Subject: Powered rehabilitation glove, right hand

Hello,

We run stroke clinics. Many of our patients can close their hand but can't open it. We need a powered rehabilitation glove that opens the thumb, index, middle and ring finger, and that can hold back their closing during exercises. We expect to take about 200 a year.

The fingers must travel from straight to a fist, which is 90 degrees at the knuckle and 100 at the middle joint, and the thumb through 80 degrees. Each fingertip should lift 0.3 kg against the patient's stiffness, and the thumb tip 0.2 kg. Opening should take no more than 2.5 seconds. The wrist stays free to move 10 degrees each way.

The first size fits a forearm 62 mm across above the wrist, fingers 20 mm across at the first segment and 17 mm at the tip, and a thumb of 22 mm. The knuckles lie 25 mm apart, with 43 to 49 mm from knuckle to middle joint. The therapist must be able to match it to each patient's fingers while it is worn.

All that is worn may weigh 420 g. Any box on the body must stay within 100 x 100 mm and stand no more than 60 mm off the skin. Power comes from our 12 V, 12 W medical adapter. Use is indoors, in dry rooms.

If a hand cramps or a finger catches, the glove must give way, with or without power. It must never bend a joint past straight. A stop button must cut the drive without relying on software.

We aim at a works cost of 1,500 euro a set, with no more than 8,000 euro for tooling in all. Our contract maker has machining, sheet metal, plastics moulding and printing, casting, sewing and electronics assembly, with outside firms for heat treatment and coating.

Kind regards

# The design

## What the hand asks for

A fingertip lift of 0.3 kg is 3 N. About 36 mm beyond the middle joint that is 0.11 N m; 85 mm beyond the knuckle, with the finger straight, it is 0.25 N m. The wearer closes the hand, so the glove only has to pull it open and pay out under control.

Over the whole range I estimate 51 mm of travel per finger and 18 mm for the thumb, if something pulls along the back of each digit. Opening in 2.5 s then needs at least 51 / 2.5 = 20 mm/s.

## Choosing how to pull, and from where

| Choice | Alternative | At the brief's limits | Result |
|---|---|---|---|
| Cords over the back of the digits | Hinged links beside the fingers | 20 mm fingers at 25 mm pitch leave 5 mm between them | No room for two hinges |
| | Air bellows | A mould per digit length, plus pump, valves and hoses | Strains the 8,000 euro tooling limit |
| Drive on the forearm | Drive on the back of the hand | The drive's whole mass hangs on a weak wrist | Rejected |
| | Drive on the table, cords in sheaths | One full turn of sheath at friction 0.1 multiplies the pull by e^0.63 = 1.9 | Rejected |
| One motor for three fingers, one for the thumb | A motor per digit | Two more motors of 47 g make 370 + 94 = 464 g; three of the thumb's 30 g kind wind 51 mm in 4 s | Over 420 g or over 2.5 s |
| Slipping drums | A spring in each cord | With one finger held, it must stretch 51 mm while the others open | Its pull rises all the way, where a slipping drum's stays level |

The price of sharing a motor is that the three fingers open together. A cord also sets only the sum of a digit's bends, not each joint.

## Drums that let go

Each 0.6 mm cord has its own brass drum with a 9 mm core, so it winds at 4.8 mm radius. Three turns lie side by side in the 1.8 mm groove and store 90 mm.

Each drum is clamped between two friction washers by disc springs at 46 N. It slips at 46 N x 2 faces x 0.33 x 4.2 mm = 0.13 N m, which is 27 N of cord. This works without power and without software.

**Fingers.** Three drums through a 95% mesh ask 3 x 27 N x 4.8 mm / 0.95 = 0.41 N m. The 16 mm planetary gear motor is rated at 0.47 N m, which is just what linings 15% high would ask. At 55 rpm the cord runs at 28 mm/s.

**Thumb.** One drum asks 0.14 N m of a 13 mm motor rated at 0.18 N m, at 25 rpm.

**Gears.** At 0.47 N m the tooth force is 0.47 / 0.007 = 67 N. On a 3 mm face of module 0.5 that bends the tooth at 67 / (3 x 0.5 x 0.35) = 128 MPa. Acetal would fail, so the gears are tempered steel.

**Bearings.** The bearing beside the spool's gear carries 67 / cos 20° x 24.65 / 20.5 = 86 N from the gear and, with high linings, 3 x 32 x 8.55 / 20.5 = 40 N from the cords. That is 126 N against a static rating of 180 N, so this place gets a 618/4. The others are MR63.

## Slack, and knowing the pull

Cord that is paid out slack would pile up at its drum. A geared rubber roller, 11.3 mm across, therefore runs 18% faster than the cord leaves the drum and draws it off. A sprung idler pinches the cord on it with about 4 N. A one-way clutch lets the roller run free when winding in.

Behind the pinch an aluminium chute turns the cords into a PTFE liner that runs to the outlet. The chute stands on a foot behind the bearing plate, with a strain gauge on a 0.8 mm web, so it also measures the pull of its winch. Each winch winds in to 3 N before every stroke and takes that as home. A moved wrist then leaves no error. If only one finger's drum has slipped, its cord stays longer than the other two, until those are drawn off by hand to match.

## The free wrist sets the limit

The finger cords leave the unit about 57 mm above the forearm's axis. At 20 N in all they load the wrist with 20 x 0.057 = 1.1 N m. That is the normal limit. The therapist may raise it to 80 N only when wrist and cuff are held.

## Shells, guides and stops on the hand

Caps splint the end joints and carry silicone grip inserts. Base shells lead the cords over the first segments and leave most of the undersides free. A springy brace carries a three-armed guide on the back of the hand and four rings for the thumb cord, which uses one of them. In the guides and shells the cords bend in ceramic eyelets.

The stops sit on the hand, so a shifted drive unit can't upset them:

- **Knuckles:** a steel sleeve on each cord, 16.2 mm long, closes the gap between guide and base shell when the finger is straight. At 27 N it bears 27 / 1.51 mm² = 18 MPa.
- **Middle joints:** the cap's lug meets the eyelet in the base shell's nose.
- **Thumb:** a 3.5 mm bead seats in the ring's eyelet.

Each cord ends in a knot behind a small brass bollard in an open bay, so its length is set on the wearer.

## Fitting the drive on a forearm

The motors lie along the arm in two lobes, with the winches between them on two 3.5 mm plates 18 mm apart. The unit is about 85 mm long over its outlet, 85 mm wide and 51 mm off the skin. A screwed saddle takes the cord pull, and one strap holds it to the arm.

## Making 200 sets

Eleven nylon shapes at even 3,000 euro a mould would cost 33,000 euro, so they are printed. Only the two small silicone inserts get moulds.

| Pieces | Material | Process |
|---|---|---|
| Digit shells, brace, buckle, knuckle guide, saddle, covers, guard, idler forks | PA12 | Nylon powder printing; precise seats drilled |
| Tip inserts | Silicone | Pressed in a shut mould |
| Straps | Hook-and-loop fabric | Cut to length; brace and forearm straps sewn |
| Pads, saddle and strap liners | Closed-cell foam | Cut flat, curved warm |
| Drums, cord anchors | Brass C360 | Turned, jig-drilled, tumbled |
| Spools, feed shafts | Stainless 420 | Turned, milled; feed shafts hardened and ground |
| Roller hubs | Stainless 303 | Turned |
| Gears | 42CrMo4 | Turned, broached, hobbed |
| Cord chutes | Aluminium 7075-T6 | Milled, tumbled, hard anodised |
| Chassis, bearing plate | Aluminium 6061-T6 | Milled in two set-ups |
| Slip plates | Stainless 304 | Laser-cut, tumbled |
| Buckle loops, idler springs | Stainless 304 | Bent, coiled |
| Stop sleeves | Stainless 316 | Cut from capillary tube, ends turned |
| Outlets, idlers | Acetal | Turned |
| Outlet liners; roller tyres | PTFE; EPDM | Cut from tube |
| Board | FR4 | Four layers, parts on top |

Motors, bearings, clutches, eyelets, gauges, springs for the drums, screws and the stop switch are bought.

## Wiring

One cable brings 12 V and a serial link to the board. The latching stop switch is in series with the motor supply. The motor limits of 0.7 and 0.22 A plus 0.05 A for logic make 0.97 A, or 11.6 W, which leaves 0.03 A for the lamp. Each pin-out has its own plug size, so no lead fits a socket with another pin-out.

## Assembly and service

1. Stack each spool, set its nut on a gauge, and wind its cords.
2. Build both winches between the plates, then add motors and gears.
3. Screw board and winches to the saddle, slide the cover on, plug in the panel leads and close the tail cover.
4. Fit the hand pieces, lead the cords through, knot them, and calibrate the gauges with a weight.

Ports in the saddle, under its liner, reach the drum knots, so a worn cord can draw in its successor. A broken cord means opening the winch.

## Check against the brief

- **Mass, 420 g:** to be weighed; estimated at 370 g without the parts still to be added.
- **Box size:** met, 85 x 85 mm and 51 mm off the skin.
- **Finger travel:** missed by the ring finger; near the full fist its cap runs onto the buckle's grip ribs, so the buckle must move clear. The cords are long enough: 51 mm is used of 90 mm stored, plus up to 20 mm as the wrist moves, and up to 1.3 x 51 = 66 mm once the cords run higher.
- **Thumb travel, 80 degrees:** missed. It is driven from 45 degrees to straight. Further bent, its cord lies on the skin and the winch only follows with 3 N. A bridge over the thumb's knuckle must keep the cord off the skin through all 80 degrees; the longer stroke has to be worked out.
- **Holding back the closing:** to be tested. There is no brake; gearing and motor hold each cord, up to its drum's 27 N, or less where the digit's catch lets go first. A free wrist allows only 20 N in all, and beyond 45 degrees the thumb gets only 3 N until it has its bridge.
- **Opening time:** to be checked. From taut cords it is now 51 / 28 = 1.8 s for the fingers and 1.4 s for the thumb. The higher finger cords can take 66 / 28 = 2.4 s, or more if they also make up for the sheath's friction, and the thumb's bridge adds stroke too. Beyond 2.5 x 27.6 = 69 mm, or 31 mm for the thumb, a faster winch is needed.
- **Fingertip 3 N:** missed at the closed knuckle, even with a held wrist; elsewhere to be tested. Friction in the bends leaves an estimated 13 N at the cap; on a 12.3 mm lever that is 4.4 N at 36 mm. The closed knuckle gets an estimated 0.2 N m, only 2.4 N at 85 mm, so the lift is short there. Guide and base shells must carry the cords higher, on a lever at least 3 x 0.085 / 0.2 = 1.3 times as long, and longer by what friction in the wrist's sheath takes, which costs stroke and opening time. **Missed on a free wrist**, where 20 N in all gives at most about 1 N.
- **Thumb tip 2 N:** missed beyond 45 degrees, where the winch's 3 N on a lever of about 11 mm gives at most 3 x 11 / 49 = 0.7 N at the tip. The thumb's bridge must let the winch pull there too; elsewhere to be tested.
- **Free wrist:** missed. It can move, but carries up to 1.1 N m; comfort is to be tested. That limit rests on gauges and software; with high linings the drums alone let 4 x 32 = 128 N through. Each winch's cords must therefore cross the wrist in a short sheath from outlet to brace, which bears their pull as thrust and spares the wrist. Once its friction and stiffness are tested, and the brace's hold on the hand against that thrust, the 20 N limit on the fingertips' lift can rise too.
- **Gives way:** missed for a weak hand. The drums slip with or without power, but through the bends the wearer needs an estimated 55 N to pull one round, which is high for such a hand; to be tested. Each cord needs a catch at its digit that lets go just above the working pull there, whatever the bends add; its setting has to be found by test, and also caps how hard closing is held back.
- **Never past straight:** met on the fingers by their stops, if the shells are set right at fitting and the brace doesn't creep, which is to be tested. Swinging the thumb 10 degrees sideways can shift its stop by about 4, so the bead must be set where the cord is tightest. The wrist has no stop, and stays open until the sheaths take the pull off it.
- **Stop without software:** met; the 2 A switch breaks the motors' 0.92 A.
- **12 W:** not shown; the set current limits leave only 0.03 A for the lamp and their own tolerance. That has to be worked out, and the finger motor's limit lowered toward its rated 0.6 A if need be.
- **First size and fit:** met; the clear bores are 62, 20, 17 and 21.6 mm, and foam gives the thumb its last 0.4 mm. Base shells 24 mm wide suit the 25 mm pitch, and are drawn on fingers of 43 to 49 mm. Cord length is set at the knots.
- **Dry rooms:** met; the housing has lapped seams and no seals.
- **Cost and tooling:** not costed; a set at 200 a year and the two moulds must be priced before release. Printing, shared gears and drums, and two motors serve them.
- **Chute:** its estimated peak stress is 155 MPa at 80 N against 168 MPa, a third of the alloy's yield strength. With high linings the three drums can pass 3 x 32 = 96 N, which makes 186 MPa. That is too much: where the stress peaks, the chute must be made at least 186 / 168 = 1.1 times as strong, then fatigue-tested as anodised.

## Before a weak hand goes in

The model that follows still lacks the sheaths, catches, thumb bridge and higher finger cords. No patient may wear the glove without the first two; the other two hold up delivery, as do the buckle and the chute. Together they may add 420 - 370 = 50 g.

design.py (build123d, millimetres) builds the pieces and their assembly, and ends with product, the parts list, where each made piece names the folder of its shop programs. Its other words: bodies: what moves as one, the first standing still; joins: how the copies of a body hold; joints: a tree, each at 0 in the pose drawn; stops: copies that meet at the end of a range; couples: gears, screws, belts and cables; springs: their two ends; cables: drawn only; order: each copy with the way it comes from, and how far; show: about six seconds of the product at work; stands: false if it is held, hung or bolted down; mounted: what a wall, door or bench holds; yearly: how many are made in a year; spec: the ratings, loads, sizes and flows of such a product; drives: what moves each axis; tools: tool points with their payload. Part 1 of 3:

FILE: design.py
"""Cord-driven hand rehabilitation glove for the right hand, on a jointed hand form.

In each limb's own frame X runs toward the fingertips, Y toward the thumb and Z out of the back.
"""
import functools
import math
from bisect import bisect
from itertools import accumulate

from build123d import *


# ---- Pose: place, then yaw, pitch and roll
ARM_POSE = (61, 41, 115), -138.5, -17.5, -22  # the forearm's axis, under the front of the drive unit
HAND_POSE = (46, 38, 121), -163, -33.5, 46  # the centre of the wrist
KNUCKLE_TRAVEL, MIDDLE_JOINT_TRAVEL = 90, 100
CURL = 0.15  # how far the fingers are closed
FINGERS = {  # the knuckle's pose in the hand, and the length to the middle joint
    "Index": (((90, 35, 1), 16, 2, -17), 47),
    "Middle": (((95, 10, 1), 3, 2, -14), 49),
    "Ring": (((92, -16, 5), 4, 4, -28), 43),
}
KNUCKLE_LINE = (0, 0, 0), 3, 2, -14  # all knuckles bend about this frame's Y
THUMB_ROOT = (36, 19, -12)
THUMB_POSE = (53, 35, -36), 7, 41, -101
THUMB_RANGE, ABDUCTION_RANGE, WRIST_RANGE = (-25, 55), (-10, 10), (-10, 10)
THUMB_CLEAR = 20  # up to here the thumb's cord stands off the skin

# ---- Hand form. Rows: x, y0, y1, z0, z1, fullness above and below
FOREARM_ROWS = [(-150, -41, 43, -46, 48, 2, 2), (-125, -39, 41, -44, 45, 2, 2), (-98, -35, 36, -39, 37, 2, 2), (-76, -31, 31, -32, 31, 2, 2),
                (-55, -31, 31, -31, 31, 2, 2), (-20, -31, 31, -31, 31, 2, 2), (-2, -31, 30.5, -31, 30.5, 2, 2), (14, -34, 22, -29, 27, 2, 2), (32, -38, 12, -26, 24, 2, 2)]
PALM_HEEL = [(2, -27, 26, -23, 20, 2.3, 2.3), (12, -31, 28, -25, 19, 2.4, 2.4), (24, -37, 33, -27, 18, 2.6, 2.5), (38, -40, 38, -27, 17, 2.7, 2.5)]
PALM_ROWS = [*PALM_HEEL, (54, -42, 41, -22, 16, 2.7, 2.6), (72, -43, 43, -16, 14, 2.6, 2.6), (88, -41, 44, -13, 13, 2.5, 2.7), (98, -31, 44, -11, 12, 2.8, 2.8), (105, -22, 42, -6, 7, 2.8, 2.8)]
WRIST_BALL, FORM_GAP = 20, 0.2
ARM_R, BASE_R, FINGER_R, THUMB_R, THENAR_R = 31, 10, 8.5, 10.8, 19
LITTLE_FINGER = ((78, -30, -3), -15, 4, 0), 66, 10, 7  # pose, length, radius at the root and at the tip

# ---- Shells on the digits
WALL, PAD_T = 2, 1
CAP_TAIL, CAP_MOUTH, CAP_TILT = 1, 17, 7  # the tail's end and the cup's mouth, from the middle joint
CAP_CUP = 11.2, 10, 19.5  # outer radius at the mouth, taper, length to the dome
CAP_DOME_AT, CAP_DOME_R = (24, 0, -4.2), 7.6  # under the finger's pad
CAP_RAIL_Z, CAP_BLEND, CAP_STRAP_X, CAP_SLOT_Y = 2.5, 2.5, 12, 7
CAP_NAIL = 28, 36, 11  # window: from, to, width
LUG_Z, LUG_R, LUG_FROM, LUG_TO = 12.2, 2.9, 5, 25
CAP_ANCHOR_POSE, CAP_BOSS, CAP_BAY = ((19.4, -1, 12.6), -4), (5.6, 2.4), (16.2, 23.4, 1.8)  # the bay is open above and to the far side: from, to, near cheek
TONGUE = -2.5, 5, 10.3, 12  # carries the cord over the bent joint: tip, width, underside, top
SHELL_REAR, SHELL_FRONT, SHELL_BAND, SHELL_STRAP_X, SHELL_SLIT = -30, -2.5, 8, -7.5, 1.5
SHELL_EDGE_Z, SHELL_RIB, RIB_REAR = 4.5, (8, 15, 1.5), SHELL_REAR + 0.5  # rib: width, top, corner
SHELL_CORD_Z, RIB_RIDGE = 14.4, 2.1
SHELL_ENTRY, ENTRY_BOSS = ((-27.3, 0, 13.4), 18, 41), 4.8  # the rear eyelet's inner end, its yaw and pitch: it faces the stop sleeve
NOSE_ROOM = -6, 6.4, 12.4  # under the rib's nose, for the tongue and the skin: from, width, top
THUMB_TAIL, THUMB_MOUTH, THUMB_TAIL_R, THUMB_STRAP_X = 9, 23, 14.2, 16
THUMB_CUP = 13.7, 6.5, 21
THUMB_NAIL = 32, 49, 21
THUMB_RAIL_Z, THUMB_LUG, THUMB_LUG_CORNERS = -7, (9, 23.5, 6.4, 21), (3, 5)  # lug: from, to, width, top
THUMB_CORD_AT, THUMB_CORD_YAW = (9.5, 0.3, 17.4), 164
THUMB_ANCHOR_AT, THUMB_BAY = (16.5, -0.6, 17.5), (13.2, 22, 14.2, 20.1, 1.8, 4)  # bay: from, to, floor, roof, corners, and the corner that follows the lug's nose
INSERT_T, INSERT_SUNK, INSERT_WRAP, INSERT_STUD = 1.5, 0.7, 86, (3.4, 4.4)  # stud: neck and head
GROOVE_W, GROOVE_DEEP, GROOVE_ANGLES = 0.6, 0.35, (-50, -30, -10, 10, 30, 50)
FINGER_INSERT, THUMB_INSERT = (17.3, 8, CAP_CUP), (18, 9, THUMB_CUP)  # middle along the cup, width
TAPE_W, TAPE_T, LAYER, SQUEEZE = 7, 1, 1.25, 0.2  # hook-and-loop tape; LAYER: from one turn to the next; SQUEEZE: how far it is drawn into the digit
PAD_W, PAD_WRAP, THUMB_PAD_W = 5, 90, 9

# ---- Cords and their fittings
CORD, CORD_HOLE, RIB_HOLE = 0.6, 1.2, 1.6
EYE, WIDE_EYE, RING_EYE = (0.8, 2.4, 2.4, 3.4), (1.5, 3.6, 3.2, 4.8), (2.5, 4.2, 2.8, 5.2)  # ceramic eyelets: bore, body, its length, flange
EYE_FLANGE_T, EYE_LAND = 0.8, 0.15  # land: what the flare leaves of each end
OUTLET_LINER = 3, 2, 20  # PTFE tube: outside, inside, length
PRESS, GLUE_GAP = 0.1, 0.1  # how much smaller a hole in plastic is than what is pressed into it, and how much larger than what is glued
ANCHOR_D, ANCHOR_L, ANCHOR_FLANGE, ANCHOR_NECK, ANCHOR_HEAD = 3.2, 2.3, (4.8, 0.4), (2.4, 1.4), (3.8, 0.6)  # flange, neck and head: diameter, height
ANCHOR_HOLE, KNOT = 0.8, (1.4, 1.8)  # a figure-of-eight knot: across, long
SLEEVE, SLEEVE_MOUTH, BEAD, BEAD_HOLE = (1.6, 0.8, 15), 1, 3.5, 0.8  # the fingers' and the thumb's stops; sleeve: outside, inside, between its balls' centres
SLEEVE_WAYS = {"Index": (27, 36), "Middle": (8, 42), "Ring": (10, 47)}  # yaw and pitch of each cord from the guide to its straight finger, in the finger's frame

# ---- Brace
BRACE_T, BRACE_EDGE = 2.8, 1.6  # its edge toward the fingers is rounded
BRACE_ROWS = [*PALM_HEEL, (54, -42, 42, -22, 17, 2.8, 2.6), (72, -43, 45.5, -17, 19.5, 3.3, 2.6), (98, -41, 49, -14, 22.5, 3.5, 2.6)]
BRACE_PLAN = [(99, 60), (14, 60), (14, 33), (9, 22), (10, 8), (19, -6), (29, -28), (40, -31), (70, -31), (84, -28), (99, -18)]
BRACE_FRONT = [(80, -40), (80, -13), (73, -5), (74, 5), (82, 11), (88, 14), (91, 22), (91, 40)]  # its edge toward the fingers, seen from the side
THUMB_HOLE = [(69, 28, -17), (65, 42, -11), (51, 42, -4), (37, 39, -2), (23, 34, -5), (16, 30, -13), (14, 21, -23), (19, 9, -28), (33, 1, -29), (47, 2, -27), (61, 12, -22)]
THUMB_HOLE_FROM, HOLE_LIP, HOLE_LIP_W = (41, 3, 2), 1.1, 1.1  # the lip's height, and its size against the hole
THUMB_COLLAR, COLLAR_H = [(65, 18, -20), (62, 3, -22), (53, -1, -25), (44, -1, -28), (34, -3, -30), (24, -4, -30), (15, 0, -28), (16, 13, -26), (40, 24, -24)], 0.7  # a band on the palm's side of the hole
BRACE_WINDOWS = [[(61, -19, -21), (60, -11, -22), (54, -9, -23), (47, -17, -25), (53, -21, -23)],
                 [(46, -5, -27), (43, -12, -28), (37, -18, -28), (32, -15, -28), (31, -8, -29), (39, -4, -29)],
                 [(54, 6, 19), (50, 22, 18), (40, 20, 18), (28, 8, 19), (38, 3, 19)],
                 [(58, -4, 19), (44, -3, 19), (29, -3, 20), (33, -13, 19), (52, -12, 19)]]
EYELETS = [((17.5, 35.5, -3), (19, 32, -5)), ((9.5, 33, -13), (13, 29, -13)), ((8, 25.5, -22), (12, 23, -20)), ((10.5, 15.5, -29), (13, 14, -25.5))]  # centre, foot
EYELET_R, EYELET_NECK, EYELET_HALF, EYELET_AXIS, EYELET_USED = 4.1, 6.5, 1.45, (0.45, 0.55, -0.7), 1
EYELET_RIDGE = 2, 0.7  # the ridge that joins the rings: radius, and place between centre and foot
BUCKLE_POSE = (55, -22, -29), 0, -10, 0
LOOP_WIRE, LOOP_SPAN, LOOP_BEND, LOOP_LEG, LOOP_BOSS, LOOP_PROUD = 2.5, 27, 2.5, 5.5, 6, 1  # proud: the wire's middle over its bosses
BACK_LOOP = (0, 2, 55)  # from the buckle
BUCKLE_W, BUCKLE_L, BUCKLE_T, BUCKLE_HOOK, BRACE_STRAP_W = 19, 12.5, 2, 2.5, 15
BUCKLE_RIBS = [(0.6, 4), (3.2, 2.6)]  # grip ribs: from the end, height
BUCKLE_BAR = -9.5, 1.8, 1.8  # the strap's bar under the plate: y, z, radius
HAND_EDGE, BRACE_RIM = (0.5, 26, 20.3), (-7, 44.4, 3.6)  # what the brace strap lies on, from the buckle
BUCKLE_CATCH = 10, 0.8, 1.8, 0.5, 0.6, -1.1  # the hook's sprung middle: width, thickness, its nub's place and height, slits, root
GUIDE_Z, GUIDE_T, GUIDE_ARM, GUIDE_BORE, GUIDE_BOSS = 25, 3, 6, 3, 7
GUIDE_FORK, GUIDE_FORK_YAW = (66, 28, 29), 164  # the cords part here
GUIDE_PLAN, GUIDE_SCREWS = [(63.5, 26), (84.5, -3.5), (88, -1), (91, 16), (87, 35), (63.5, 31)], [(83, 27.2), (85.5, 10.5)]
BRACE_PAD_POSE, BRACE_PAD = ((76, 11, 13.2), 0, 4, -3), (200, 3, 10, 24)  # radius, thickness, angle, width

# ---- Drive unit; x = 0 is its front
FOAM_T, SADDLE_T, CUFF_T = 2, 3, 3
SADDLE_R, SADDLE_TOP, SADDLE_WRAP = ARM_R + FOAM_T, ARM_R + FOAM_T + SADDLE_T, 61
RAIL_R, RAIL_FROM, RAIL_TO, RAIL_SCREW_ANGLE, RAIL_SCREWS_X = 42.5, 47, 57.7, 52.5, (-8, -46)
SADDLE_LIP = 58  # from this angle outward the rail is the saddle's, and carries its ears
LOBE_L, LOBE_TILT, LOBE_TOP, LOBE_CHAMFER = 60, 38, 60.5, 1.8
LOBES = {1: (6, 0.8), -1: (11, 7)}  # side: its outer wall from the lobe's axis, and that corner's radius
HUMP_W, HUMP_EDGE, HUMP_CORNER = 44, 6, 9
HUMP = [(0, 10), (0, 65), (-9, 72.5), (-42, 82.5), (-53, 79.5), (-72, 47), (-72, 10)]
HUMP_FACET, FACET_T = ((-6, -12.4, 65.7), 0.25, 0.39), 1.6  # a point of the facet on the far side, and its rise to the rear and across
LOBE_FACE = 1.2, 41, {1: 18, -1: 22}  # how far it stands proud, from what height, and how far inward
VENT = (1, 54), (14, 64.5), 1.3
BLENDS = [((-3.5, 4, 50), (-5.8, 14.5, 59.5), 6, 6.2),  # from the nose up to the hump's shoulder, and its radius at each end
          ((-1.5, -15, 57), (-3, -4.5, 54.5), 4.8, 3.4)]  # from the finger outlet's foot toward the nose
TAIL_TONGUE = -51, 26, 60  # the tail cover's part of the hump: from x, width, from z
TAIL_SHOULDER = 14  # beside the tongue the seam runs square through the sloping wall, this far down the rear face
BUTTON_AT, BUSH_AT, LAMP_AT = (11, 0), (24, 9.5), (24, -12)  # down and across the rear face
FINGER_OUTLET_POSE = (3, -17.5, 57), -3.5, 13, 0
THUMB_OUTLET_POSE = (2, 0, 46), 4.5, 16, 0
STEM_D, STEM_L, NOZZLE_L, NOZZLE_D, NOZZLE_TIP, BALL_D, BALL_AT = 5.5, 4.5, 9.2, 8.5, 5.4, 8, 4.5
STRAP_W, STRAP_T, STRAP_X = 35, 1.5, -38
STRAP_PIN, STRAP_PIN_L, STRAP_PIN_R, STRAP_PIN_ANGLE = 4, 45, 37.7, 67.5
EAR_T, EAR_R, EAR_FLOOR = 4.5, 3.8, 1.5  # the front ear is closed
CUFF_W, CUFF_X, CUFF_WRAP = 39, -36, 206

# ---- Winches, drawn across the arm; z = 0 is the chassis's inner face
WINCH_X, PLATE_T, PLATE_GAP, CORDS_Z = -13.2, 3.5, 18, -10.7  # CORDS_Z: the middle cord's plane
MODULE, TEETH, BACKLASH, GEAR_W, GEAR_L, GEAR_HUB, GEAR_Z = 0.5, 28, 0.05, 3, 6.5, 9, 3.9
CENTRES = MODULE * TEETH
HEADING, TO_MOTOR = {-1: 120, 1: 166}, {-1: 206, 1: 2}  # by side: the cord's way through the pinch, and the way from spool to motor
SHAFT, SHAFT_FLAT, SHAFT_END, SHAFT_PLAY = 3, 2.5, 10, 0.01
BEARING, SPOOL_BEARING, SEAT_UNDER = (3, 6, 2.5), (4, 9, 2.5), 0.01  # MR63ZZ, and 618/4 beside each spool's gear, in N7 seats
COLLAR_D, END_PLAY, RING_WALL = 4.2, 0.2, 0.6
SPOOL_D, SPOOL_FLATS, SPOOL_PITCH, SPOOL_COLLAR = 5, 4.2, 0.5, 0.8
CORE_D, FLANGE_D, FLANGE_T, GROOVE, DRUM_BORE = 9, 11, 0.5, 1.8, 5.05  # one layer is 90 mm of cord
KNOT_HOLE, KNOT_OUT, KNOT_SEAT = 1, 3.45, (1.6, 1.3)  # seat: diameter, and its floor from the hole's middle
FRICTION_WASHER, SLIP_PLATE_T, SLIP_PLATE_PLAY = (FLANGE_D, 5.1, 0.4), 0.6, 0.1
DISC_SPRING, SLIP_NUT = (10, 5.2, 0.25, 0.41), (8, 2.5)  # spring: outside, inside, thickness, height as fitted (0.55 when free), at 46 N
CLUTCH_D, CLUTCH_L, ROLLER_HUB, ROLLER_D, ROLLER_L, TYRE_WALL = 7.2, 5.4, 9.3, 11, 13, 1
IDLER_D, IDLER_L, DOWEL, DOWEL_SLIP = 5, 11, 2, 2.1
FORK_L, FORK_T, FORK_CHEEK, FORK_THROAT, FORK_TRAVEL, FORK_PLAY = 14, 4.1, 1.3, 2.9, 1.2, 0.3
FORK_WAYS = {-1: 200, 1: 238}  # the way in which each idler gives
IDLER_SPRING = dict(wire=0.35, outer=3, active_coils=5, free_length=7.6, fitted_length=5.5)  # 3 N
IDLER_SEAT, SPRING_PEG = 4.2, (1.9, 2)
CHUTE_MOUTH, CHUTE_END, CHUTE_R, CHUTE_WAY, CHUTE_PLAY = 3.2, 9.8, 4.3, 1.5, 0.3  # its mouth and far edge from the pinch, and the cords' bend
CHUTE_SWAY = 0.3  # further room in the guard where the pull bends the blade: toward the pinch, at its back and at its tip
CHUTE_BACK, CHUTE_FLOOR, CHUTE_FACE = -1.75, -0.35, 0.75  # from the cords' plane
CHUTE_FRONT, CHUTE_FLARE, LINER_SUNK = -2.1, (4, 1), 1.1  # flare: the radius and length over which the floor falls away toward the liner
CHUTE_FOOT, CHUTE_FOOT_T, CHUTE_FOOT_H, CHUTE_SCREWS_X, CHUTE_SLIT_Z = (-9.5, 1.2), 4, 7.2, (-2, -7), -23.1
CHUTE_SUNK, CHUTE_FIT, CHUTE_WINDOW = 0.6, 0.1, 3.2  # the foot's seat in the bearing plate, and the window that the blade passes freely
CHUTE_ROOT_R = 4  # the blade's face runs out into the foot without a notch
WEB_Z, WEB_D, WEB_T, GAUGE = -20.3, 4.5, 0.8, (4.2, 0.6)  # the shear web; gauge: across, thick with its coat
SPOOL_GAP, ROLLER_GAP, CORD_SLOT, PORT_D = 0.2, 0.3, (-8.5, 0, -0.4, 3.2), 3  # a gap of less than half a cord keeps the turns in; slot: from, to, middle, width
TIES = [(-3.3, 43.5), (16.5, 54), (5, 63.5)]
PILOTS, PILOT_L, PILOT_SLIP = [(-2.5, 64.3), (19.3, 49.8)], 24, 2.05
FEET, FOOT_W, FOOT_TOP, FOOT_T = [(-7.5, 37.8), (7.5, 37.8)], 24, 40.2, 3.2
THUMB_WAY, THUMB_WAY_D = (-1.1, 49.9), 4.6
CROWN = [(22.8, 49.5), (20, 56), (13, 63), (9, 67), (-4, 67)]
CHASSIS_OUTLINE = [(21.5, 22), (36.5, 42.8), (31, 49.5), *CROWN[1:], (-13.6, 63), (-14.4, 57.6), (-19.5, 56.8), (-28.5, 48.5), (-34, 38.5), (-24, 22)]
BEARING_PLATE_OUTLINE = [(19.5, 28), (19.5, 45.5), *CROWN, (-19.3, 58.2), (-19.3, 48), (-16.4, 42), (-16.4, 28)]
GUARD_OUTLINE = [(20.9, 28), (20.9, 46), *CROWN, (-11, 65.8), (-19.6, 62.5), (-19.6, 58), (-28.5, 51.2), (-25.5, 46.2), (-20, 45.4), (-16.5, 41), (-16.5, 28)]
PLATE_CORNER, GUARD_CORNER = 2, 1.6
FINGER_MOTOR = dict(d=16, long=44, boss=7, apart=11, screw=2, sunk=2.1, deep=3.5)
THUMB_MOTOR = dict(d=13, long=42, boss=7, apart=10, screw=1.6, sunk=1.9, deep=3)

# ---- Board
BOARD_AT, BOARD_L, BOARD_W, BOARD_T, BOARD_CORNER = (-52.5, 1.5, 40.5), 32, 34, 1.6, 2
BOARD_HOLES = [(13, 14), (13, -14), (-13, 14), (-13, -14)]
SOCKETS = {"J1": (5, (-13, -5.7), 90), "J2": (6, (2.8, -14), 0), "J3": (6, (2.8, 14), 0), "J4": (3, (-13, 5), 90),  # ways, place, turn; each pin-out has a pin count of its own
           "J5": (4, (-6.3, -14), 0), "J6": (4, (-6.3, 14), 0)}
SOCKET_PITCH, SOCKET_D, SOCKET_H = 1.25, 3.2, 4.2

# ---- Standard sizes
M2_CLOSE, M2_CLEAR, M2_HEAD, M2_SINK, INSERT_D, INSERT_L = 2.2, 2.4, 4.2, 4.5, 3, 3
BUTTON_HOLE, BUSH_HOLE, BUSH_FLATS, BUSH_PANEL, LAMP_D = 12.2, 8, 7.3, 1.6, 3
UP, DOWN = (Align.CENTER, Align.CENTER, Align.MIN), (Align.CENTER, Align.CENTER, Align.MAX)


def pose(at, yaw=0, pitch=0, roll=0):
    return Pos(*at) * Rot(0, 0, yaw) * Rot(0, pitch, 0) * Rot(roll, 0, 0)


def point(place, *at):
    return (place * Pos(*at)).position


def way(place, *along):
    return point(place, *along) - place.position


def polar(r, angle):
    return Vector(r * math.cos(math.radians(angle)), r * math.sin(math.radians(angle)))


def along(a, b):
    """A frame at a whose Z points to b."""
    return Location(Plane(Vector(a), z_dir=Vector(b) - Vector(a)))


def rod(d, z0, z1):
    return Solid.make_cylinder(d / 2, abs(z1 - z0), Plane.XY.offset(min(z0, z1)))


def block(x0, x1, y0, y1, z0, z1):
    return Solid.make_box(x1 - x0, y1 - y0, z1 - z0, Plane((x0, y0, z0)))


ARM, HAND = pose(*ARM_POSE), pose(*HAND_POSE)
ACROSS = Location(Plane.YZ)  # a frame whose Z runs along the limb
WINCH = ARM * Pos(WINCH_X, 0, 0) * ACROSS
THUMB, BUCKLE = HAND * pose(*THUMB_POSE), HAND * pose(*BUCKLE_POSE)
KNUCKLE = {name: HAND * pose(*where) for name, (where, _) in FINGERS.items()}
BASE = {name: KNUCKLE[name] * Pos(long, 0, 0) for name, (_, long) in FINGERS.items()}
TIP = {name: BASE[name] * Rot(0, CURL * MIDDLE_JOINT_TRAVEL, 0) for name in FINGERS}
CAP_CUP_AT, THUMB_CUP_AT = pose((CAP_MOUTH, 0, 0.2), pitch=-CAP_TILT), Pos(THUMB_MOUTH, 0, 0)
CAP_BORE = FINGER_R + PAD_T


def section(x, y0, y1, z0, z1, above, below):
    """A rounded outline across X; above and below say how full each half is (2 is an ellipse)."""
    y, z, half, edges = (y0 + y1) / 2, (z0 + z1) / 2, (y1 - y0) / 2, []
    for high, power in ((z1 - z, above), (z0 - z, below)):
        turns = [k * math.pi / 400 for k in range(401)]
        rise = [abs(math.sin(t)) ** (2 / power) if 0 < k < 400 else 0 for k, t in enumerate(turns)]
        fine = [Vector(x, y + half * math.copysign(abs(math.cos(t)) ** (2 / power), math.cos(t)), z + high * r) for t, r in zip(turns, rise)]
        run = [0, *accumulate((b - a).length for a, b in zip(fine, fine[1:]))]
        spots = [(bisect(run, s := run[-1] * k / 12) - 1, s) for k in range(1, 12)]
        points = [fine[0], *(fine[i] + (fine[i + 1] - fine[i]) * ((s - run[i]) / (run[i + 1] - run[i])) for i, s in spots), fine[-1]]
        ways = [Vector(0, 0, sign * high).normalized() * (run[-1] / 12) for sign in (1, -1)]
        edges.append(Edge.make_spline(points, ways, parameters=list(range(13)), scale=False))
    return Wire(edges)


def even(rows, count):
    """Rows at even steps, on curves that pass through the given ones and never overshoot them."""
    steps = [math.hypot(b[0] - a[0], max(abs(v - u) for u, v in zip(a[1:5], b[1:5]))) for a, b in zip(rows, rows[1:])]
    rates = [[(v - u) / h for u, v in zip(a, b)] for a, b, h in zip(rows, rows[1:], steps)]
    slopes = [rates[0], *([2 * p * q / (p + q) if p * q > 0 else 0 for p, q in zip(a, b)] for a, b in zip(rates, rates[1:])), rates[-1]]
    for i in range(count):
        s, k = i * sum(steps) / (count - 1), 0
        while k < len(steps) - 1 and s > steps[k]:
            s, k = s - steps[k], k + 1
        t, h = s / steps[k], steps[k]
        yield [(1 + 2 * t) * (1 - t) ** 2 * a + t * (1 - t) ** 2 * h * p + t * t * (3 - 2 * t) * b + t * t * (t - 1) * h * q
               for a, b, p, q in zip(rows[k], rows[k + 1], slopes[k], slopes[k + 1])]


def body(rows, grow=0, count=14):
    """A smooth solid along X through rows, grown by a wall."""
    return Solid.make_loft([section(x, y0 - grow, y1 + grow, z0 - grow, z1 + grow, *full) for x, y0, y1, z0, z1, *full in even(rows, count)])


def window(rim, apex, size=1):
    """A cone from apex through the points of a rim, which cuts square through a curved wall."""
    rim, apex = [Vector(p) for p in rim], Vector(apex)
    middle = sum(rim, Vector()) / len(rim)
    axis = (middle - apex).normalized()
    spread = [((p - apex) / (p - apex).dot(axis) - axis) * size + axis for p in rim]
    reach = (middle - apex).length
    return Solid.make_loft([Wire(Edge.make_spline([apex + p * reach * k for p in spread], periodic=True)) for k in (0.4, 1.7)], ruled=True)


def taper(long, root, tip):
    """A round limb along X with a ball at each end."""
    lean = math.degrees(math.asin((root - tip) / long))
    end = Vector(long, 0)
    with BuildPart() as limb:
        with BuildSketch():
            with BuildLine():
                ThreePointArc((-root, 0), polar(root, 135), polar(root, 90 - lean))
                Line(polar(root, 90 - lean), end + polar(tip, 90 - lean))
                ThreePointArc(end + polar(tip, 90 - lean), end + polar(tip, 45), (long + tip, 0))
                Line((long + tip, 0), (-root, 0))
            make_face()
        revolve(axis=Axis.X)
    return limb.part


def thimble(cup, inset=0, start=0):
    """A fingertip along X: a cone from its mouth, closed by a dome."""
    mouth, lean, long = cup
    flank = [Vector(x, mouth - inset - x * math.tan(math.radians(lean))) for x in (start, long)]
    radius = flank[1].Y / math.cos(math.radians(lean))
    centre = flank[1] - polar(radius, 90 - lean)
    with BuildPart() as tip:
        with BuildSketch(Plane.XZ):
            with BuildLine():
                ThreePointArc(flank[1], centre + polar(radius, 40), (centre.X + radius, 0))
                Polyline((centre.X + radius, 0), (start, 0), *flank)
            make_face()
        revolve(axis=Axis.X)
    return tip.part


def wrap(stations, thick, first, last):
    """A strap's middle line round stations (x, y, radius; negative if passed clockwise).

    The first and the last station only aim its ends, which are first and last long.
    Gives its straight runs (from, to, heading) and the turns between them (centre, radius, angle)."""
    rings = [(Vector(x, y), r + math.copysign(thick / 2, r)) for x, y, r in stations]
    runs = []
    for (a, ra), (b, rb) in zip(rings, rings[1:]):
        heading = math.degrees(math.atan2((b - a).Y, (b - a).X) + math.asin((ra - rb) / (b - a).length))
        runs.append([a + polar(ra, heading - 90), b + polar(rb, heading - 90), heading])
    runs[0][0] = runs[0][1] - polar(first, runs[0][2])
    runs[-1][1] = runs[-1][0] + polar(last, runs[-1][2])
    turns = [(c, r, (b[2] - a[2]) % 360 if r > 0 else -((a[2] - b[2]) % 360)) for (c, r), a, b in zip(rings[1:], runs, runs[1:])]
    return runs, turns


def strap(stations, thick, first, last, wide):
    """A strap that is wide along Z."""
    runs, turns = wrap(stations, thick, first, last)
    with BuildPart() as band:
        with BuildSketch():
            with BuildLine():
                for side in (-thick / 2, thick / 2):
                    for a, b, heading in runs:
                        Line(a + polar(side, heading - 90), b + polar(side, heading - 90))
                    for (centre, r, angle), (_, _, heading) in zip(turns, runs):
                        ThreePointArc(*[centre + polar(r + side, heading - 90 + angle * k) for k in (0, 0.5, 1)])
                for end, heading in ((runs[0][0], runs[0][2]), (runs[-1][1], runs[-1][2])):
                    Line(end + polar(thick / 2, heading - 90), end + polar(thick / 2, heading + 90))
            make_face()
        extrude(amount=wide / 2, both=True)
    return band.part


def arc_of(inner, outer, start, end, x0, x1):
    """Part of a tube along X, between two angles counted from Z toward Y."""
    with BuildPart() as arc:
        with BuildSketch(Plane.XZ.rotated((-start, 0, 0))):
            with Locations(((x0 + x1) / 2, (inner + outer) / 2)):
                Rectangle(abs(x1 - x0), outer - inner)
        revolve(axis=Axis((0, 0, 0), (-1, 0, 0)), revolution_arc=end - start)
    return arc.part


def turned(outline):
    """A round piece along Z from its outline of (radius, z)."""
    with BuildPart() as piece:
        with BuildSketch(Plane.XZ):
            with BuildLine():
                Polyline(*outline, close=True)
            make_face()
        revolve(axis=Axis.Z)
    return piece.part


def tube(outer, inner, long):
    with BuildPart() as piece:
        with BuildSketch():
            Circle(outer / 2)
            Circle(inner / 2, mode=Mode.SUBTRACT)
        extrude(amount=long)
    return piece.part


def rounded(corners, radius):
    """A face from its corners, all of them rounded."""
    with BuildSketch() as sketch:
        with BuildLine():
            Polyline(*corners, close=True)
        make_face()
        fillet(sketch.vertices(), radius)
    face = sketch.sketch.face()
    return face if face.normal_at().Z > 0 else -face



METACARPAL = along(THUMB_ROOT, THUMB_POSE[0]) * Rot(0, -90, 0)
METACARPAL_L = (Vector(THUMB_POSE[0]) - Vector(THUMB_ROOT)).length


def make_forearm():
    with BuildPart() as forearm:
        add(body(FOREARM_ROWS, count=22))
        add(ARM.inverse() * HAND * block(PALM_HEEL[0][0] - FORM_GAP, 80, -80, 80, -80, 80), mode=Mode.SUBTRACT)
        add(ARM.inverse() * HAND * Solid.make_sphere(WRIST_BALL + FORM_GAP), mode=Mode.SUBTRACT)
    return forearm.part


def make_palm():
    where, long, root, tip = LITTLE_FINGER
    with BuildPart() as palm:
        add(body(PALM_ROWS))
        Sphere(WRIST_BALL, rotation=(0, 90, 0))
        add(pose(*where) * taper(long, root, tip))
        for where, long in FINGERS.values():
            add(pose(*where) * taper(long, BASE_R + FORM_GAP, BASE_R + FORM_GAP), mode=Mode.SUBTRACT)
        add(METACARPAL * taper(METACARPAL_L, THENAR_R + FORM_GAP, THUMB_R + 0.7 + FORM_GAP), mode=Mode.SUBTRACT)
    return palm.part


def make_phalanx(name):
    long = FINGERS[name][1]
    with BuildPart() as phalanx:
        add(taper(long, BASE_R, BASE_R))
        add(pose((long, 0, 0), pitch=CURL * MIDDLE_JOINT_TRAVEL) * taper(20, FINGER_R + FORM_GAP, FINGER_R + FORM_GAP), mode=Mode.SUBTRACT)
    return phalanx.part


def make_fingertip():
    with BuildPart() as tip:
        add(taper(CAP_MOUTH + 3, FINGER_R, FINGER_R))
        add(CAP_CUP_AT * thimble(CAP_CUP, WALL, 5.5))
    return tip.part


def make_thenar():
    with BuildPart() as thenar:
        add(taper(METACARPAL_L, THENAR_R, THUMB_R + 0.7))
        add(METACARPAL.inverse() * pose(*THUMB_POSE) * taper(20, THUMB_R + FORM_GAP, THUMB_R + FORM_GAP), mode=Mode.SUBTRACT)
    return thenar.part


def make_thumb():
    with BuildPart() as thumb:
        add(taper(THUMB_MOUTH + 12, THUMB_R, THUMB_R))
        add(THUMB_CUP_AT * thimble(THUMB_CUP, WALL, 14))
    return thumb.part


# ---- Shells, inserts, pads and straps of the digits

def cup_radius(size):
    x, _, (mouth, lean, _) = size
    return mouth - x * math.tan(math.radians(lean))


def insert_outline(size, grow):
    """What bounds a tip insert: a band round the palm side of X, with round ends."""
    wide, radius = size[1], cup_radius(size)
    top = -radius * math.cos(math.radians(INSERT_WRAP))
    with BuildPart() as bound:
        with BuildSketch(Plane.XZ):
            with Locations((0, top + grow - radius - 2)):
                RectangleRounded(wide + 2 * grow, 2 * radius + 4, 3.2)
        extrude(amount=radius + 4, both=True)
    return bound.part


def insert_cone(size, over):
    """The cup's flank under a tip insert, raised by over."""
    radius, lean = cup_radius(size), size[2][1]
    rise = 8 * math.tan(math.radians(lean))
    return Rot(0, 90, 0) * Solid.make_cone(radius + over + rise, radius + over - rise, 16, Plane.XY.offset(-8))


def stud(size, z0, z1):
    """A neck that widens to a head at the cup's inner face."""
    (neck, head), inner = INSERT_STUD, WALL - cup_radius(size)
    return turned([(0, z0), (neck / 2, z0), (neck / 2, inner - 0.7), (head / 2, inner - 0.2), (head / 2, z1), (0, z1)])


def tip_insert(size):
    radius = cup_radius(size)
    top = INSERT_T - INSERT_SUNK
    with BuildPart() as insert:
        add(insert_cone(size, top))
        add(insert_cone(size, -INSERT_SUNK), mode=Mode.SUBTRACT)
        add(insert_outline(size, 0), mode=Mode.INTERSECT)
        for angle in GROOVE_ANGLES:  # grip grooves
            add(Rot(angle, 0, 0) * Pos(0, 0, -radius - top) * Rot(0, -size[2][1], 0) * block(-8, 8, -GROOVE_W / 2, GROOVE_W / 2, -1, GROOVE_DEEP), mode=Mode.SUBTRACT)
        add(stud(size, -radius + INSERT_SUNK / 3, WALL - radius))  # buttons it into the cup
    return insert.part


def insert_seat(size):
    with BuildPart() as seat:
        add(insert_outline(size, 0.1))
        add(insert_cone(size, -INSERT_SUNK), mode=Mode.SUBTRACT)
        add(stud(size, -cup_radius(size) - 1, -cup_radius(size) + 4))
    return seat.part


def make_finger_insert():
    return tip_insert(FINGER_INSERT)


def make_thumb_insert():
    return tip_insert(THUMB_INSERT)


def nail_window(start, end, wide):
    """Straight in front, round behind."""
    with BuildPart() as cut:
        with BuildSketch(Plane.XY.offset(4.5)):
            with Locations((end - 1.5, 0)):
                Ellipse(end - 1.5 - start, wide / 2)
            with Locations((end, 0)):
                Rectangle(30, 30, align=(Align.MIN, Align.CENTER), mode=Mode.SUBTRACT)
        extrude(amount=12)
    return cut.part


GRIPPED = FINGER_R - SQUEEZE
CAP_STRAP = [(0, 0, GRIPPED), (0, LUG_Z, LUG_R), (0, 0, GRIPPED), (0, LUG_Z, LUG_R + LAYER), (0, 0, GRIPPED + LAYER)], TAPE_T, 1, 3.5, TAPE_W

CAP_ANCHOR, THUMB_ANCHOR = pose(*CAP_ANCHOR_POSE), Pos(*THUMB_ANCHOR_AT) * Rot(90, 0, 0)
ANCHOR_HOLE_Z, ANCHOR_TOP = ANCHOR_FLANGE[1] + ANCHOR_NECK[1] / 2, ANCHOR_FLANGE[1] + ANCHOR_NECK[1] + ANCHOR_HEAD[1]
ANCHOR_WAY, ANCHOR_SEAT = Pos(0, 0, ANCHOR_HOLE_Z) * ACROSS, ANCHOR_L + 0.2
CAP_CORD, CAP_CORD_L = CAP_ANCHOR * ANCHOR_WAY, CAP_ANCHOR.position.X - LUG_FROM
SHELL_EYES = [pose(*SHELL_ENTRY) * Rot(0, -90, 0) * Pos(0, 0, EYE[2]), Pos(LUG_FROM - EYE_FLANGE_T, 0, SHELL_CORD_Z) * ACROSS]
THUMB_EYE = pose(THUMB_CORD_AT, THUMB_CORD_YAW) * ACROSS


def eye_seat(size):
    """The drilled hole that an eyelet is glued into, under z = 0."""
    r, deep = (size[1] + GLUE_GAP) / 2, size[2] + 0.1
    return turned([(0, 0), (r, 0), (r, -deep), (0, -deep - 0.6 * r)])


def ball_seat(size, d):
    """How far over an eyelet's z = 0 the centre of a ball lies, which is seated in its flare."""
    bore, _, _, flange = size
    flare = (flange - bore) / 2 - EYE_LAND
    return EYE_FLANGE_T - flare + math.sqrt((d / 2 + flare) ** 2 - (bore / 2 + flare) ** 2)


def make_finger_cap():
    slot = TAPE_W + 1
    with BuildPart() as cap:
        add(CAP_CUP_AT * thimble(CAP_CUP))
        with Locations(CAP_DOME_AT):
            Sphere(CAP_DOME_R, rotation=(0, 90, 0))
        with BuildPart(mode=Mode.PRIVATE) as tail:  # splints the end joint
            with BuildSketch(Plane.YZ.offset(CAP_TAIL)):
                Circle(CAP_BORE + WALL)
            extrude(amount=CAP_NAIL[0] - CAP_TAIL)
            with BuildSketch(Plane.XZ):  # its rails blend into the cup's mouth
                with BuildLine():
                    foot = CAP_MOUTH + 0.6, CAP_RAIL_Z - CAP_BLEND - 0.5
                    FilletPolyline((0, CAP_RAIL_Z), (foot[0], CAP_RAIL_Z), foot, radius=CAP_BLEND)
                    Polyline(foot, (CAP_NAIL[0] + 1, CAP_RAIL_Z + 1), (CAP_NAIL[0] + 1, 15), (0, 15), (0, CAP_RAIL_Z))
                make_face()
            extrude(amount=15, both=True, mode=Mode.INTERSECT)
            with BuildSketch():
                add(rounded([(CAP_TAIL, -11.7), (CAP_MOUTH + 1, -11.7), (CAP_NAIL[0] - 0.3, -5.5), (CAP_NAIL[0] - 0.3, 5.5), (CAP_MOUTH + 1, 11.7), (CAP_TAIL, 11.7)], 4))
            extrude(amount=15, mode=Mode.INTERSECT)
        add(tail.part)
        add(ACROSS * rod(2 * CAP_BORE, 0, CAP_MOUTH + 1.5), mode=Mode.SUBTRACT)
        add(CAP_CUP_AT * thimble(CAP_CUP, WALL, -0.5), mode=Mode.SUBTRACT)
        with Locations(CAP_DOME_AT):
            Sphere(CAP_DOME_R - WALL, rotation=(0, 90, 0), mode=Mode.SUBTRACT)
        add(nail_window(*CAP_NAIL), mode=Mode.SUBTRACT)
        add(CAP_CUP_AT * Pos(FINGER_INSERT[0], 0, 0) * insert_seat(FINGER_INSERT), mode=Mode.SUBTRACT)
        with BuildSketch(Plane.YZ.offset(CAP_STRAP_X)):  # strap slots
            for side in (-1, 1):
                Polygon(*[(side * y, z) for y, z in ((LUG_R, 5), (8.5, 2), (9.3, 2.8), (CAP_SLOT_Y + 0.4, 8), (CAP_SLOT_Y + 0.4, 13), (LUG_R, 13))][::side], align=None)
        extrude(amount=slot / 2, both=True, mode=Mode.SUBTRACT)
        with BuildPart(mode=Mode.PRIVATE) as lug:  # its rear face is the middle joint's stop
            add(Pos(0, 0, LUG_Z) * ACROSS * rod(2 * LUG_R, LUG_FROM, LUG_TO))
            fillet(lug.edges().filter_by(GeomType.CIRCLE).sort_by(Axis.X)[-1], 0.8)
        add(lug.part)
        tip, wide, under, top = TONGUE
        with BuildSketch(Plane.XZ):
            with Locations(((tip + LUG_FROM) / 2 + 1, (under + top) / 2)):
                SlotOverall(LUG_FROM - tip + 2, top - under)
        extrude(amount=wide / 2, both=True)
        add(CAP_CORD * rod(CORD_HOLE, -CAP_CORD_L - 1, 0), mode=Mode.SUBTRACT)
        (rear, front, cheek), floor = CAP_BAY, CAP_ANCHOR.position.Z
        add(block(rear, front, -LUG_R - 1, cheek, floor, floor + LUG_R), mode=Mode.SUBTRACT)
        with Locations(CAP_ANCHOR):
            Cylinder(CAP_BOSS[0] / 2, CAP_BOSS[1], align=DOWN)
            Cylinder((ANCHOR_D - PRESS) / 2, ANCHOR_SEAT, align=DOWN, mode=Mode.SUBTRACT)
    return cap.part


RIB_CORNER = SHELL_RIB[0] / 2 - SHELL_RIB[2], SHELL_RIB[1] - SHELL_RIB[2], SHELL_RIB[2]
SHELL_CORNER = 9.9, SHELL_EDGE_Z + 0.6, 1.3


def mirrored(station, more=0):
    return -station[0], station[1], station[2] + more


SHELL_STRAP = ([mirrored(RIB_CORNER), mirrored(SHELL_CORNER), (0, 0, BASE_R - SQUEEZE), SHELL_CORNER, RIB_CORNER, (0, SHELL_CORD_Z, RIB_RIDGE),
                mirrored(RIB_CORNER, LAYER), mirrored(SHELL_CORNER, LAYER), (0, 0, BASE_R - SQUEEZE + LAYER)], TAPE_T, 10, 2, TAPE_W)


def make_base_shell():
    front = SHELL_REAR + SHELL_BAND
    with BuildPart() as shell:
        add(ACROSS * rod(2 * (BASE_R + WALL), SHELL_REAR, SHELL_FRONT))
        fillet(shell.edges().filter_by(GeomType.CIRCLE), 0.8)
        with BuildSketch(Plane.XZ):  # the finger's underside stays free
            with BuildLine():
                FilletPolyline((front, -20), (front, 1), (-12, SHELL_EDGE_Z), radius=6)
                Polyline((-12, SHELL_EDGE_Z), (-3.5, SHELL_EDGE_Z), (0, 11), (0, -20), (front, -20))
            make_face()
        extrude(amount=20, both=True, mode=Mode.SUBTRACT)
        with BuildSketch(Plane.YZ.offset(RIB_REAR)):  # cord channel; its nose reaches over the joint, and stops it clear of the skin
            with Locations((0, SHELL_RIB[1] - 4)):
                RectangleRounded(SHELL_RIB[0], 8, SHELL_RIB[2])
            with Locations((0, SHELL_CORD_Z)):
                Circle(RIB_RIDGE)
        extrude(amount=LUG_FROM - EYE_FLANGE_T - RIB_REAR)
        start, wide, top = NOSE_ROOM
        for x, across in ((start, wide), (SHELL_FRONT, SHELL_RIB[0] + 0.2)):
            with BuildSketch(Plane.XZ):
                with Locations((x, top)):
                    RectangleRounded(20, 10, 1.2, align=(Align.MIN, Align.MAX))
            extrude(amount=across / 2, both=True, mode=Mode.SUBTRACT)
        add(ACROSS * rod(2 * BASE_R, SHELL_REAR - 1, 5), mode=Mode.SUBTRACT)
        add(block(SHELL_REAR - 1, 0, -SHELL_SLIT / 2, SHELL_SLIT / 2, -20, 0), mode=Mode.SUBTRACT)
        add(SHELL_EYES[0] * rod(ENTRY_BOSS, -EYE[2], 0))
        add(SHELL_EYES[0] * rod(ENTRY_BOSS + 2, 0, 3), mode=Mode.SUBTRACT)
        entry, nose = (point(eye, 0, 0, -EYE[2]) for eye in SHELL_EYES)
        add(along(entry, nose) * rod(RIB_HOLE, 0, (nose - entry).length), mode=Mode.SUBTRACT)
        for eye in SHELL_EYES:
            add(eye * eye_seat(EYE), mode=Mode.SUBTRACT)
    return shell.part


THUMB_BACK, THUMB_LAP = (0, 2.3, 11.5), (3.3, 4.2, 10)  # what the strap's first and second turn lie on
THUMB_STRAP = [(14, 1, 0), THUMB_BACK, (0, 0, THUMB_R - SQUEEZE), THUMB_LAP, (-2, 17.2, 0)], TAPE_T, 1, 2, TAPE_W


def make_thumb_shell():
    start, end, wide, top = THUMB_LUG
    slot = TAPE_W + 1
    with BuildPart() as shell:
        add(THUMB_CUP_AT * thimble(THUMB_CUP))
        with BuildPart(mode=Mode.PRIVATE) as tail:
            add(ACROSS * turned([(0, THUMB_TAIL), (THUMB_TAIL_R, THUMB_TAIL), (THUMB_TAIL_R, THUMB_MOUTH), (THUMB_TAIL_R - 1.2, THUMB_MOUTH + 2.5), (0, THUMB_MOUTH + 2.5)]))
            fillet(tail.edges().filter_by(GeomType.CIRCLE).sort_by(Axis.X)[0], 1)
            add(block(0, 40, -20, 20, THUMB_RAIL_Z, 20), mode=Mode.INTERSECT)
        add(tail.part)
        add(ACROSS * rod(2 * (THUMB_R + PAD_T), 0, THUMB_MOUTH + 1), mode=Mode.SUBTRACT)
        add(THUMB_CUP_AT * thimble(THUMB_CUP, WALL, -0.5), mode=Mode.SUBTRACT)
        add(nail_window(*THUMB_NAIL), mode=Mode.SUBTRACT)
        add(THUMB_CUP_AT * Pos(THUMB_INSERT[0], 0, 0) * insert_seat(THUMB_INSERT), mode=Mode.SUBTRACT)
        with BuildPart(mode=Mode.PRIVATE) as lug:  # raises the cord off the joint
            add(block(start, end, -wide / 2, wide / 2, THUMB_R + PAD_T + 0.3, top))
            for corner, radius in zip((0, -1), THUMB_LUG_CORNERS):
                fillet(lug.edges().filter_by(Axis.Y).group_by(Axis.Z)[-1].sort_by(Axis.X)[corner], radius)
            fillet([edge for edge in lug.edges() if abs(edge.center().Y) > wide / 2 - 0.1 and edge.center().Z > THUMB_R + 2], 2)
        add(lug.part)
        with BuildSketch(Plane.YZ.offset(THUMB_STRAP_X)):  # the strap's bed and slots
            with Locations(THUMB_BACK[:2]):
                Circle(THUMB_BACK[2] + TAPE_T + 0.3)
            with Locations((wide / 2 + 0.2, -2.5), (-wide / 2 - 16.2, -1)):
                Rectangle(16, 20, align=(Align.MIN, Align.MIN))
            add(Pos(*THUMB_BACK[:2]) * Circle(THUMB_BACK[2], mode=Mode.PRIVATE) & Rectangle(17, 40, mode=Mode.PRIVATE), mode=Mode.SUBTRACT)
        extrude(amount=slot / 2, both=True, mode=Mode.SUBTRACT)
        rear, front, floor, roof, corner, nose = THUMB_BAY
        with BuildSketch(Plane.XZ.offset(-THUMB_ANCHOR_AT[1])) as bay:  # the anchor's bay is open all along the lug's far side, with room for the knot and its tail
            with Locations((rear, floor)):
                Rectangle(front - rear, roof - floor, align=(Align.MIN, Align.MIN))
            fillet(bay.vertices().sort_by_distance((front, roof))[1:], corner)
            fillet(bay.vertices().sort_by_distance((front, roof))[0], nose)
        extrude(amount=wide, mode=Mode.SUBTRACT)
        with Locations(THUMB_ANCHOR):
            Cylinder((ANCHOR_D - PRESS) / 2, ANCHOR_SEAT, align=DOWN, mode=Mode.SUBTRACT)
        with Locations(THUMB_EYE):
            Cylinder(EYE[3] / 2 + 0.1, 2, align=UP, mode=Mode.SUBTRACT)
            Cylinder(CORD_HOLE / 2, 2 * EYE[2], align=DOWN, mode=Mode.SUBTRACT)
            add(eye_seat(EYE), mode=Mode.SUBTRACT)
    return shell.part


def make_cap_strap():
    return strap(*CAP_STRAP)


def make_shell_strap():
    return strap(*SHELL_STRAP)


def make_thumb_strap():
    return strap(*THUMB_STRAP)


def pad(radius, thick, angle, wide):
    """A foam strip round Z, centred on Y."""
    with BuildPart() as foam:
        with BuildSketch(Plane.XZ.rotated((0, 0, 90 - angle / 2))):
            with Locations((radius + thick / 2, 0)):
                Rectangle(thick, wide)
        revolve(axis=Axis.Z, revolution_arc=angle)
    return foam.part


FINGER_PAD, THUMB_PAD = (FINGER_R, PAD_T, PAD_WRAP, PAD_W), (THUMB_R, PAD_T, PAD_WRAP, THUMB_PAD_W)
SADDLE_FOAM, CUFF = (ARM_R, FOAM_T, 2 * SADDLE_WRAP, LOBE_L), (ARM_R, CUFF_T, CUFF_WRAP, CUFF_W)


def make_finger_pad():
    return pad(*FINGER_PAD)


def make_thumb_pad():
    return pad(*THUMB_PAD)


ANCHOR_OUTLINE = [(ANCHOR_D / 2 - 0.3, -ANCHOR_L), (ANCHOR_D / 2, 0.3 - ANCHOR_L), (ANCHOR_D / 2, 0), (ANCHOR_FLANGE[0] / 2, 0),
                  (ANCHOR_FLANGE[0] / 2, ANCHOR_FLANGE[1]), (ANCHOR_NECK[0] / 2, ANCHOR_FLANGE[1]), (ANCHOR_NECK[0] / 2, ANCHOR_TOP - ANCHOR_HEAD[1]),
                  (ANCHOR_HEAD[0] / 2, ANCHOR_TOP - ANCHOR_HEAD[1]), (ANCHOR_HEAD[0] / 2, ANCHOR_TOP - 0.2), (ANCHOR_HEAD[0] / 2 - 0.2, ANCHOR_TOP)]

def make_cord_anchor():
    """A bollard. The cord passes through its neck, and is knotted behind it to the wearer's length; the neck has room for two turns, which shorten it by 9 mm each."""
    with BuildPart() as anchor:
        add(turned([(0, -ANCHOR_L), *ANCHOR_OUTLINE, (0, ANCHOR_TOP)]))
        add(ANCHOR_WAY * rod(ANCHOR_HOLE, -ANCHOR_D, ANCHOR_D), mode=Mode.SUBTRACT)
    return anchor.part


def coil(spring):
    return tube(spring["outer"], spring["outer"] - 2 * spring["wire"], spring["fitted_length"])


SLEEVE_TIP = math.sqrt(SLEEVE[0] ** 2 - SLEEVE_MOUTH ** 2) / 2  # from a ball's centre to its mouth


def make_stop_sleeve():
    """Rides on the cord. When the knuckle is straight its ball ends seat all round in the flares of the guide's eyelet and the shell's, and it takes all further pull."""
    (outer, inner, long), mouth = SLEEVE, SLEEVE_MOUTH / 2
    lead = SLEEVE_TIP - mouth + inner / 2
    with BuildPart() as sleeve:
        with BuildSketch(Plane.XZ):
            with BuildLine():
                RadiusArc((mouth, -SLEEVE_TIP), (outer / 2, 0), -outer / 2)
                Line((outer / 2, 0), (outer / 2, long))
                RadiusArc((outer / 2, long), (mouth, long + SLEEVE_TIP), -outer / 2)
                Polyline((mouth, long + SLEEVE_TIP), (inner / 2, long + lead), (inner / 2, -lead), (mouth, -SLEEVE_TIP))
            make_face()
        revolve(axis=Axis.Z)
    return sleeve.part


def make_outlet_liner():
    return tube(*OUTLET_LINER)


def make_stop_bead():
    """Threaded on the thumb's cord against a knot. It seats in the eyelet of whichever ring the cord takes when the thumb is straight, and takes all further pull."""
    with BuildPart() as bead:
        Sphere(BEAD / 2)
        Cylinder(BEAD_HOLE / 2, BEAD, mode=Mode.SUBTRACT)
    return bead.part


# ---- Brace

LOOPS = [pose(*BUCKLE_POSE), pose(*BUCKLE_POSE) * Pos(*BACK_LOOP) * Rot(180, 0, 0)]
BRACE_PAD_AT = pose(*BRACE_PAD_POSE) * Pos(0, 0, -BRACE_PAD[0])
THUMB_RINGS = [along(centre, Vector(centre) + Vector(EYELET_AXIS)) * Pos(0, 0, EYELET_HALF) for centre, _ in EYELETS]
THUMB_RING = THUMB_RINGS[EYELET_USED]
FORK_EYE = pose(GUIDE_FORK, GUIDE_FORK_YAW) * ACROSS * Pos(0, 0, WIDE_EYE[2])


SLEEVE_SEAT = ball_seat(EYE, SLEEVE[0])


def sleeve_place(name):
    """From the guide to the rear eyelet of a straight finger."""
    where, long = FINGERS[name]
    knuckle = Pos(*where[0]) * pose(*KNUCKLE_LINE)
    shell = knuckle * Rot(0, -CURL * KNUCKLE_TRAVEL, 0) * knuckle.inverse() * pose(*where) * Pos(long, 0, 0)
    return shell * pose(point(SHELL_EYES[0], 0, 0, SLEEVE_SEAT), *SLEEVE_WAYS[name]) * Pos(-SLEEVE[2], 0, 0) * ACROSS


SLEEVES = {name: sleeve_place(name) for name in FINGERS}
EXIT_EYES = {name: place * Pos(0, 0, -SLEEVE_SEAT) for name, place in SLEEVES.items()}  # square to the sleeves


def eyelet(centre, foot):
    """A ring on a short neck that reaches to foot."""
    axis = Vector(EYELET_AXIS).normalized()
    spoke = foot - centre - axis * (foot - centre).dot(axis)
    with BuildPart() as ring:
        with BuildSketch():
            Circle(EYELET_R)
            Rectangle(spoke.length + 1, EYELET_NECK, align=(Align.MIN, Align.CENTER))
        extrude(amount=EYELET_HALF, both=True)
        fillet(ring.edges().filter_by(Axis.Z, reverse=True), 1)
    return Location(Plane(centre, x_dir=spoke, z_dir=axis)) * ring.part


def make_brace():
    with BuildPart() as brace:
        add(body(BRACE_ROWS, BRACE_T))
        with BuildSketch(Plane.XZ):
            with BuildLine():
                FilletPolyline(*BRACE_FRONT, radius=4)
                Polyline(BRACE_FRONT[-1], (110, 40), (110, -40), BRACE_FRONT[0])
            make_face()
        extrude(amount=70, both=True, mode=Mode.SUBTRACT)
        fillet(brace.faces().filter_by(GeomType.BSPLINE).edges().filter_by(lambda edge: edge.bounding_box().min.X > 70), BRACE_EDGE)
        add(body(BRACE_ROWS, BRACE_T + HOLE_LIP) & window(THUMB_HOLE, THUMB_HOLE_FROM, HOLE_LIP_W))  # rolled lip
        add(body(BRACE_ROWS, BRACE_T + COLLAR_H) & window(THUMB_COLLAR, THUMB_HOLE_FROM))
        with BuildSketch(Plane.XY.offset(GUIDE_Z)):  # seat of the knuckle guide
            add(rounded(GUIDE_PLAN, 1.2))
        extrude(amount=-11)
        with BuildSketch(Plane.XY.offset(-50)):
            add(rounded(BRACE_PLAN, 6))
        extrude(amount=100, mode=Mode.INTERSECT)
        with BuildSketch(Plane.XY.offset(-40)):  # the palm flap's round corner
            with BuildLine():
                RadiusArc((66, -31.5), (80.5, -17), -15)
                Polyline((80.5, -17), (90, -17), (90, -40), (66, -40), (66, -31.5))
            make_face()
        extrude(amount=35, mode=Mode.SUBTRACT)
        for rim in BRACE_WINDOWS:
            middle = sum(map(Vector, rim), Vector()) / len(rim)
            add(window(rim, (middle.X, middle.Y / 2, -3)), mode=Mode.SUBTRACT)
        for loop in LOOPS:
            for x in (-LOOP_SPAN / 2, LOOP_SPAN / 2):
                add(loop * Pos(x, 0, 0) * rod(LOOP_BOSS, LOOP_PROUD, 14))
        for centre, foot in EYELETS:  # the thumb cord takes one of these
            add(eyelet(Vector(centre), Vector(foot)))
        ridge, share = EYELET_RIDGE
        waists = [Vector(centre) * (1 - share) + Vector(foot) * share for centre, foot in EYELETS]
        for a, b in zip(waists, waists[1:]):  # a ridge runs from ring to ring
            add(along(a, b) * rod(2 * ridge, 0, (b - a).length))
        for ring in THUMB_RINGS:
            add(ring * eye_seat(RING_EYE), mode=Mode.SUBTRACT)
            add(ring * rod(RING_EYE[3] + 1, 0, RING_EYE[2] + 1), mode=Mode.SUBTRACT)
        add(body(BRACE_ROWS), mode=Mode.SUBTRACT)
        add(window(THUMB_HOLE, THUMB_HOLE_FROM), mode=Mode.SUBTRACT)
        radius, thick, angle, wide = BRACE_PAD  # a bolster stands the guide on the back of the hand
        add(BRACE_PAD_AT * arc_of(radius + thick, radius + thick + 9, -angle / 2, angle / 2, -wide / 2, wide / 2) & body(BRACE_ROWS, BRACE_T / 2))
        for loop in LOOPS:
            add(loop * block(-LOOP_SPAN / 2, LOOP_SPAN / 2, -(LOOP_WIRE + GLUE_GAP) / 2, (LOOP_WIRE + GLUE_GAP) / 2, 0, LOOP_BEND), mode=Mode.SUBTRACT)
            for x in (-LOOP_SPAN / 2, LOOP_SPAN / 2):
                add(loop * Pos(x, 0, 0) * rod(LOOP_WIRE + GLUE_GAP, 0, LOOP_LEG + 0.2), mode=Mode.SUBTRACT)
        for x, y in GUIDE_SCREWS:
            add(Pos(x, y, GUIDE_Z) * rod(INSERT_D, 0, -INSERT_L - 3), mode=Mode.SUBTRACT)
    return brace.part


def make_brace_pad():
    return pad(*BRACE_PAD)


def make_knuckle_guide():
    # Parts the three finger cords and lifts them over the knuckles. They run free in its arms, and bend only in the eyelets
    ends = [point(eye, 0, 0, -EYE[2]) for eye in EXIT_EYES.values()]
    with BuildPart() as guide:
        with BuildSketch(Plane.XY.offset(GUIDE_Z)):
            add(rounded(GUIDE_PLAN, 1.2))
        extrude(amount=GUIDE_T)
        add(FORK_EYE * rod(GUIDE_BOSS, -WIDE_EYE[2] - 2, 0))
        for end in ends:
            add(along(GUIDE_FORK, end) * Rot(0, -90, 0) * taper((end - Vector(GUIDE_FORK)).length, GUIDE_ARM / 2 - 0.2, GUIDE_ARM / 2))
        for eye in EXIT_EYES.values():
            add(eye * rod(GUIDE_ARM - 1, -EYE[2], 0))
            add(eye * rod(GUIDE_BOSS, 0, 3), mode=Mode.SUBTRACT)
            add(eye * eye_seat(EYE), mode=Mode.SUBTRACT)
        for end in ends:
            add(along(GUIDE_FORK, end) * rod(GUIDE_BORE, 0, (end - Vector(GUIDE_FORK)).length), mode=Mode.SUBTRACT)
        add(FORK_EYE * eye_seat(WIDE_EYE), mode=Mode.SUBTRACT)
        with Locations(*[(x, y, GUIDE_Z + GUIDE_T) for x, y in GUIDE_SCREWS]):
            Hole(M2_CLEAR / 2)
    return guide.part


def make_buckle_loop():
    half = LOOP_SPAN / 2
    with BuildPart() as loop:
        with BuildLine(Plane.XZ) as path:
            FilletPolyline((-half, LOOP_LEG), (-half, 0), (half, 0), (half, LOOP_LEG), radius=LOOP_BEND)
        with BuildSketch(Plane((-half, 0, LOOP_LEG))):
            Circle(LOOP_WIRE / 2)
        sweep(path=path.line)
    return loop.part
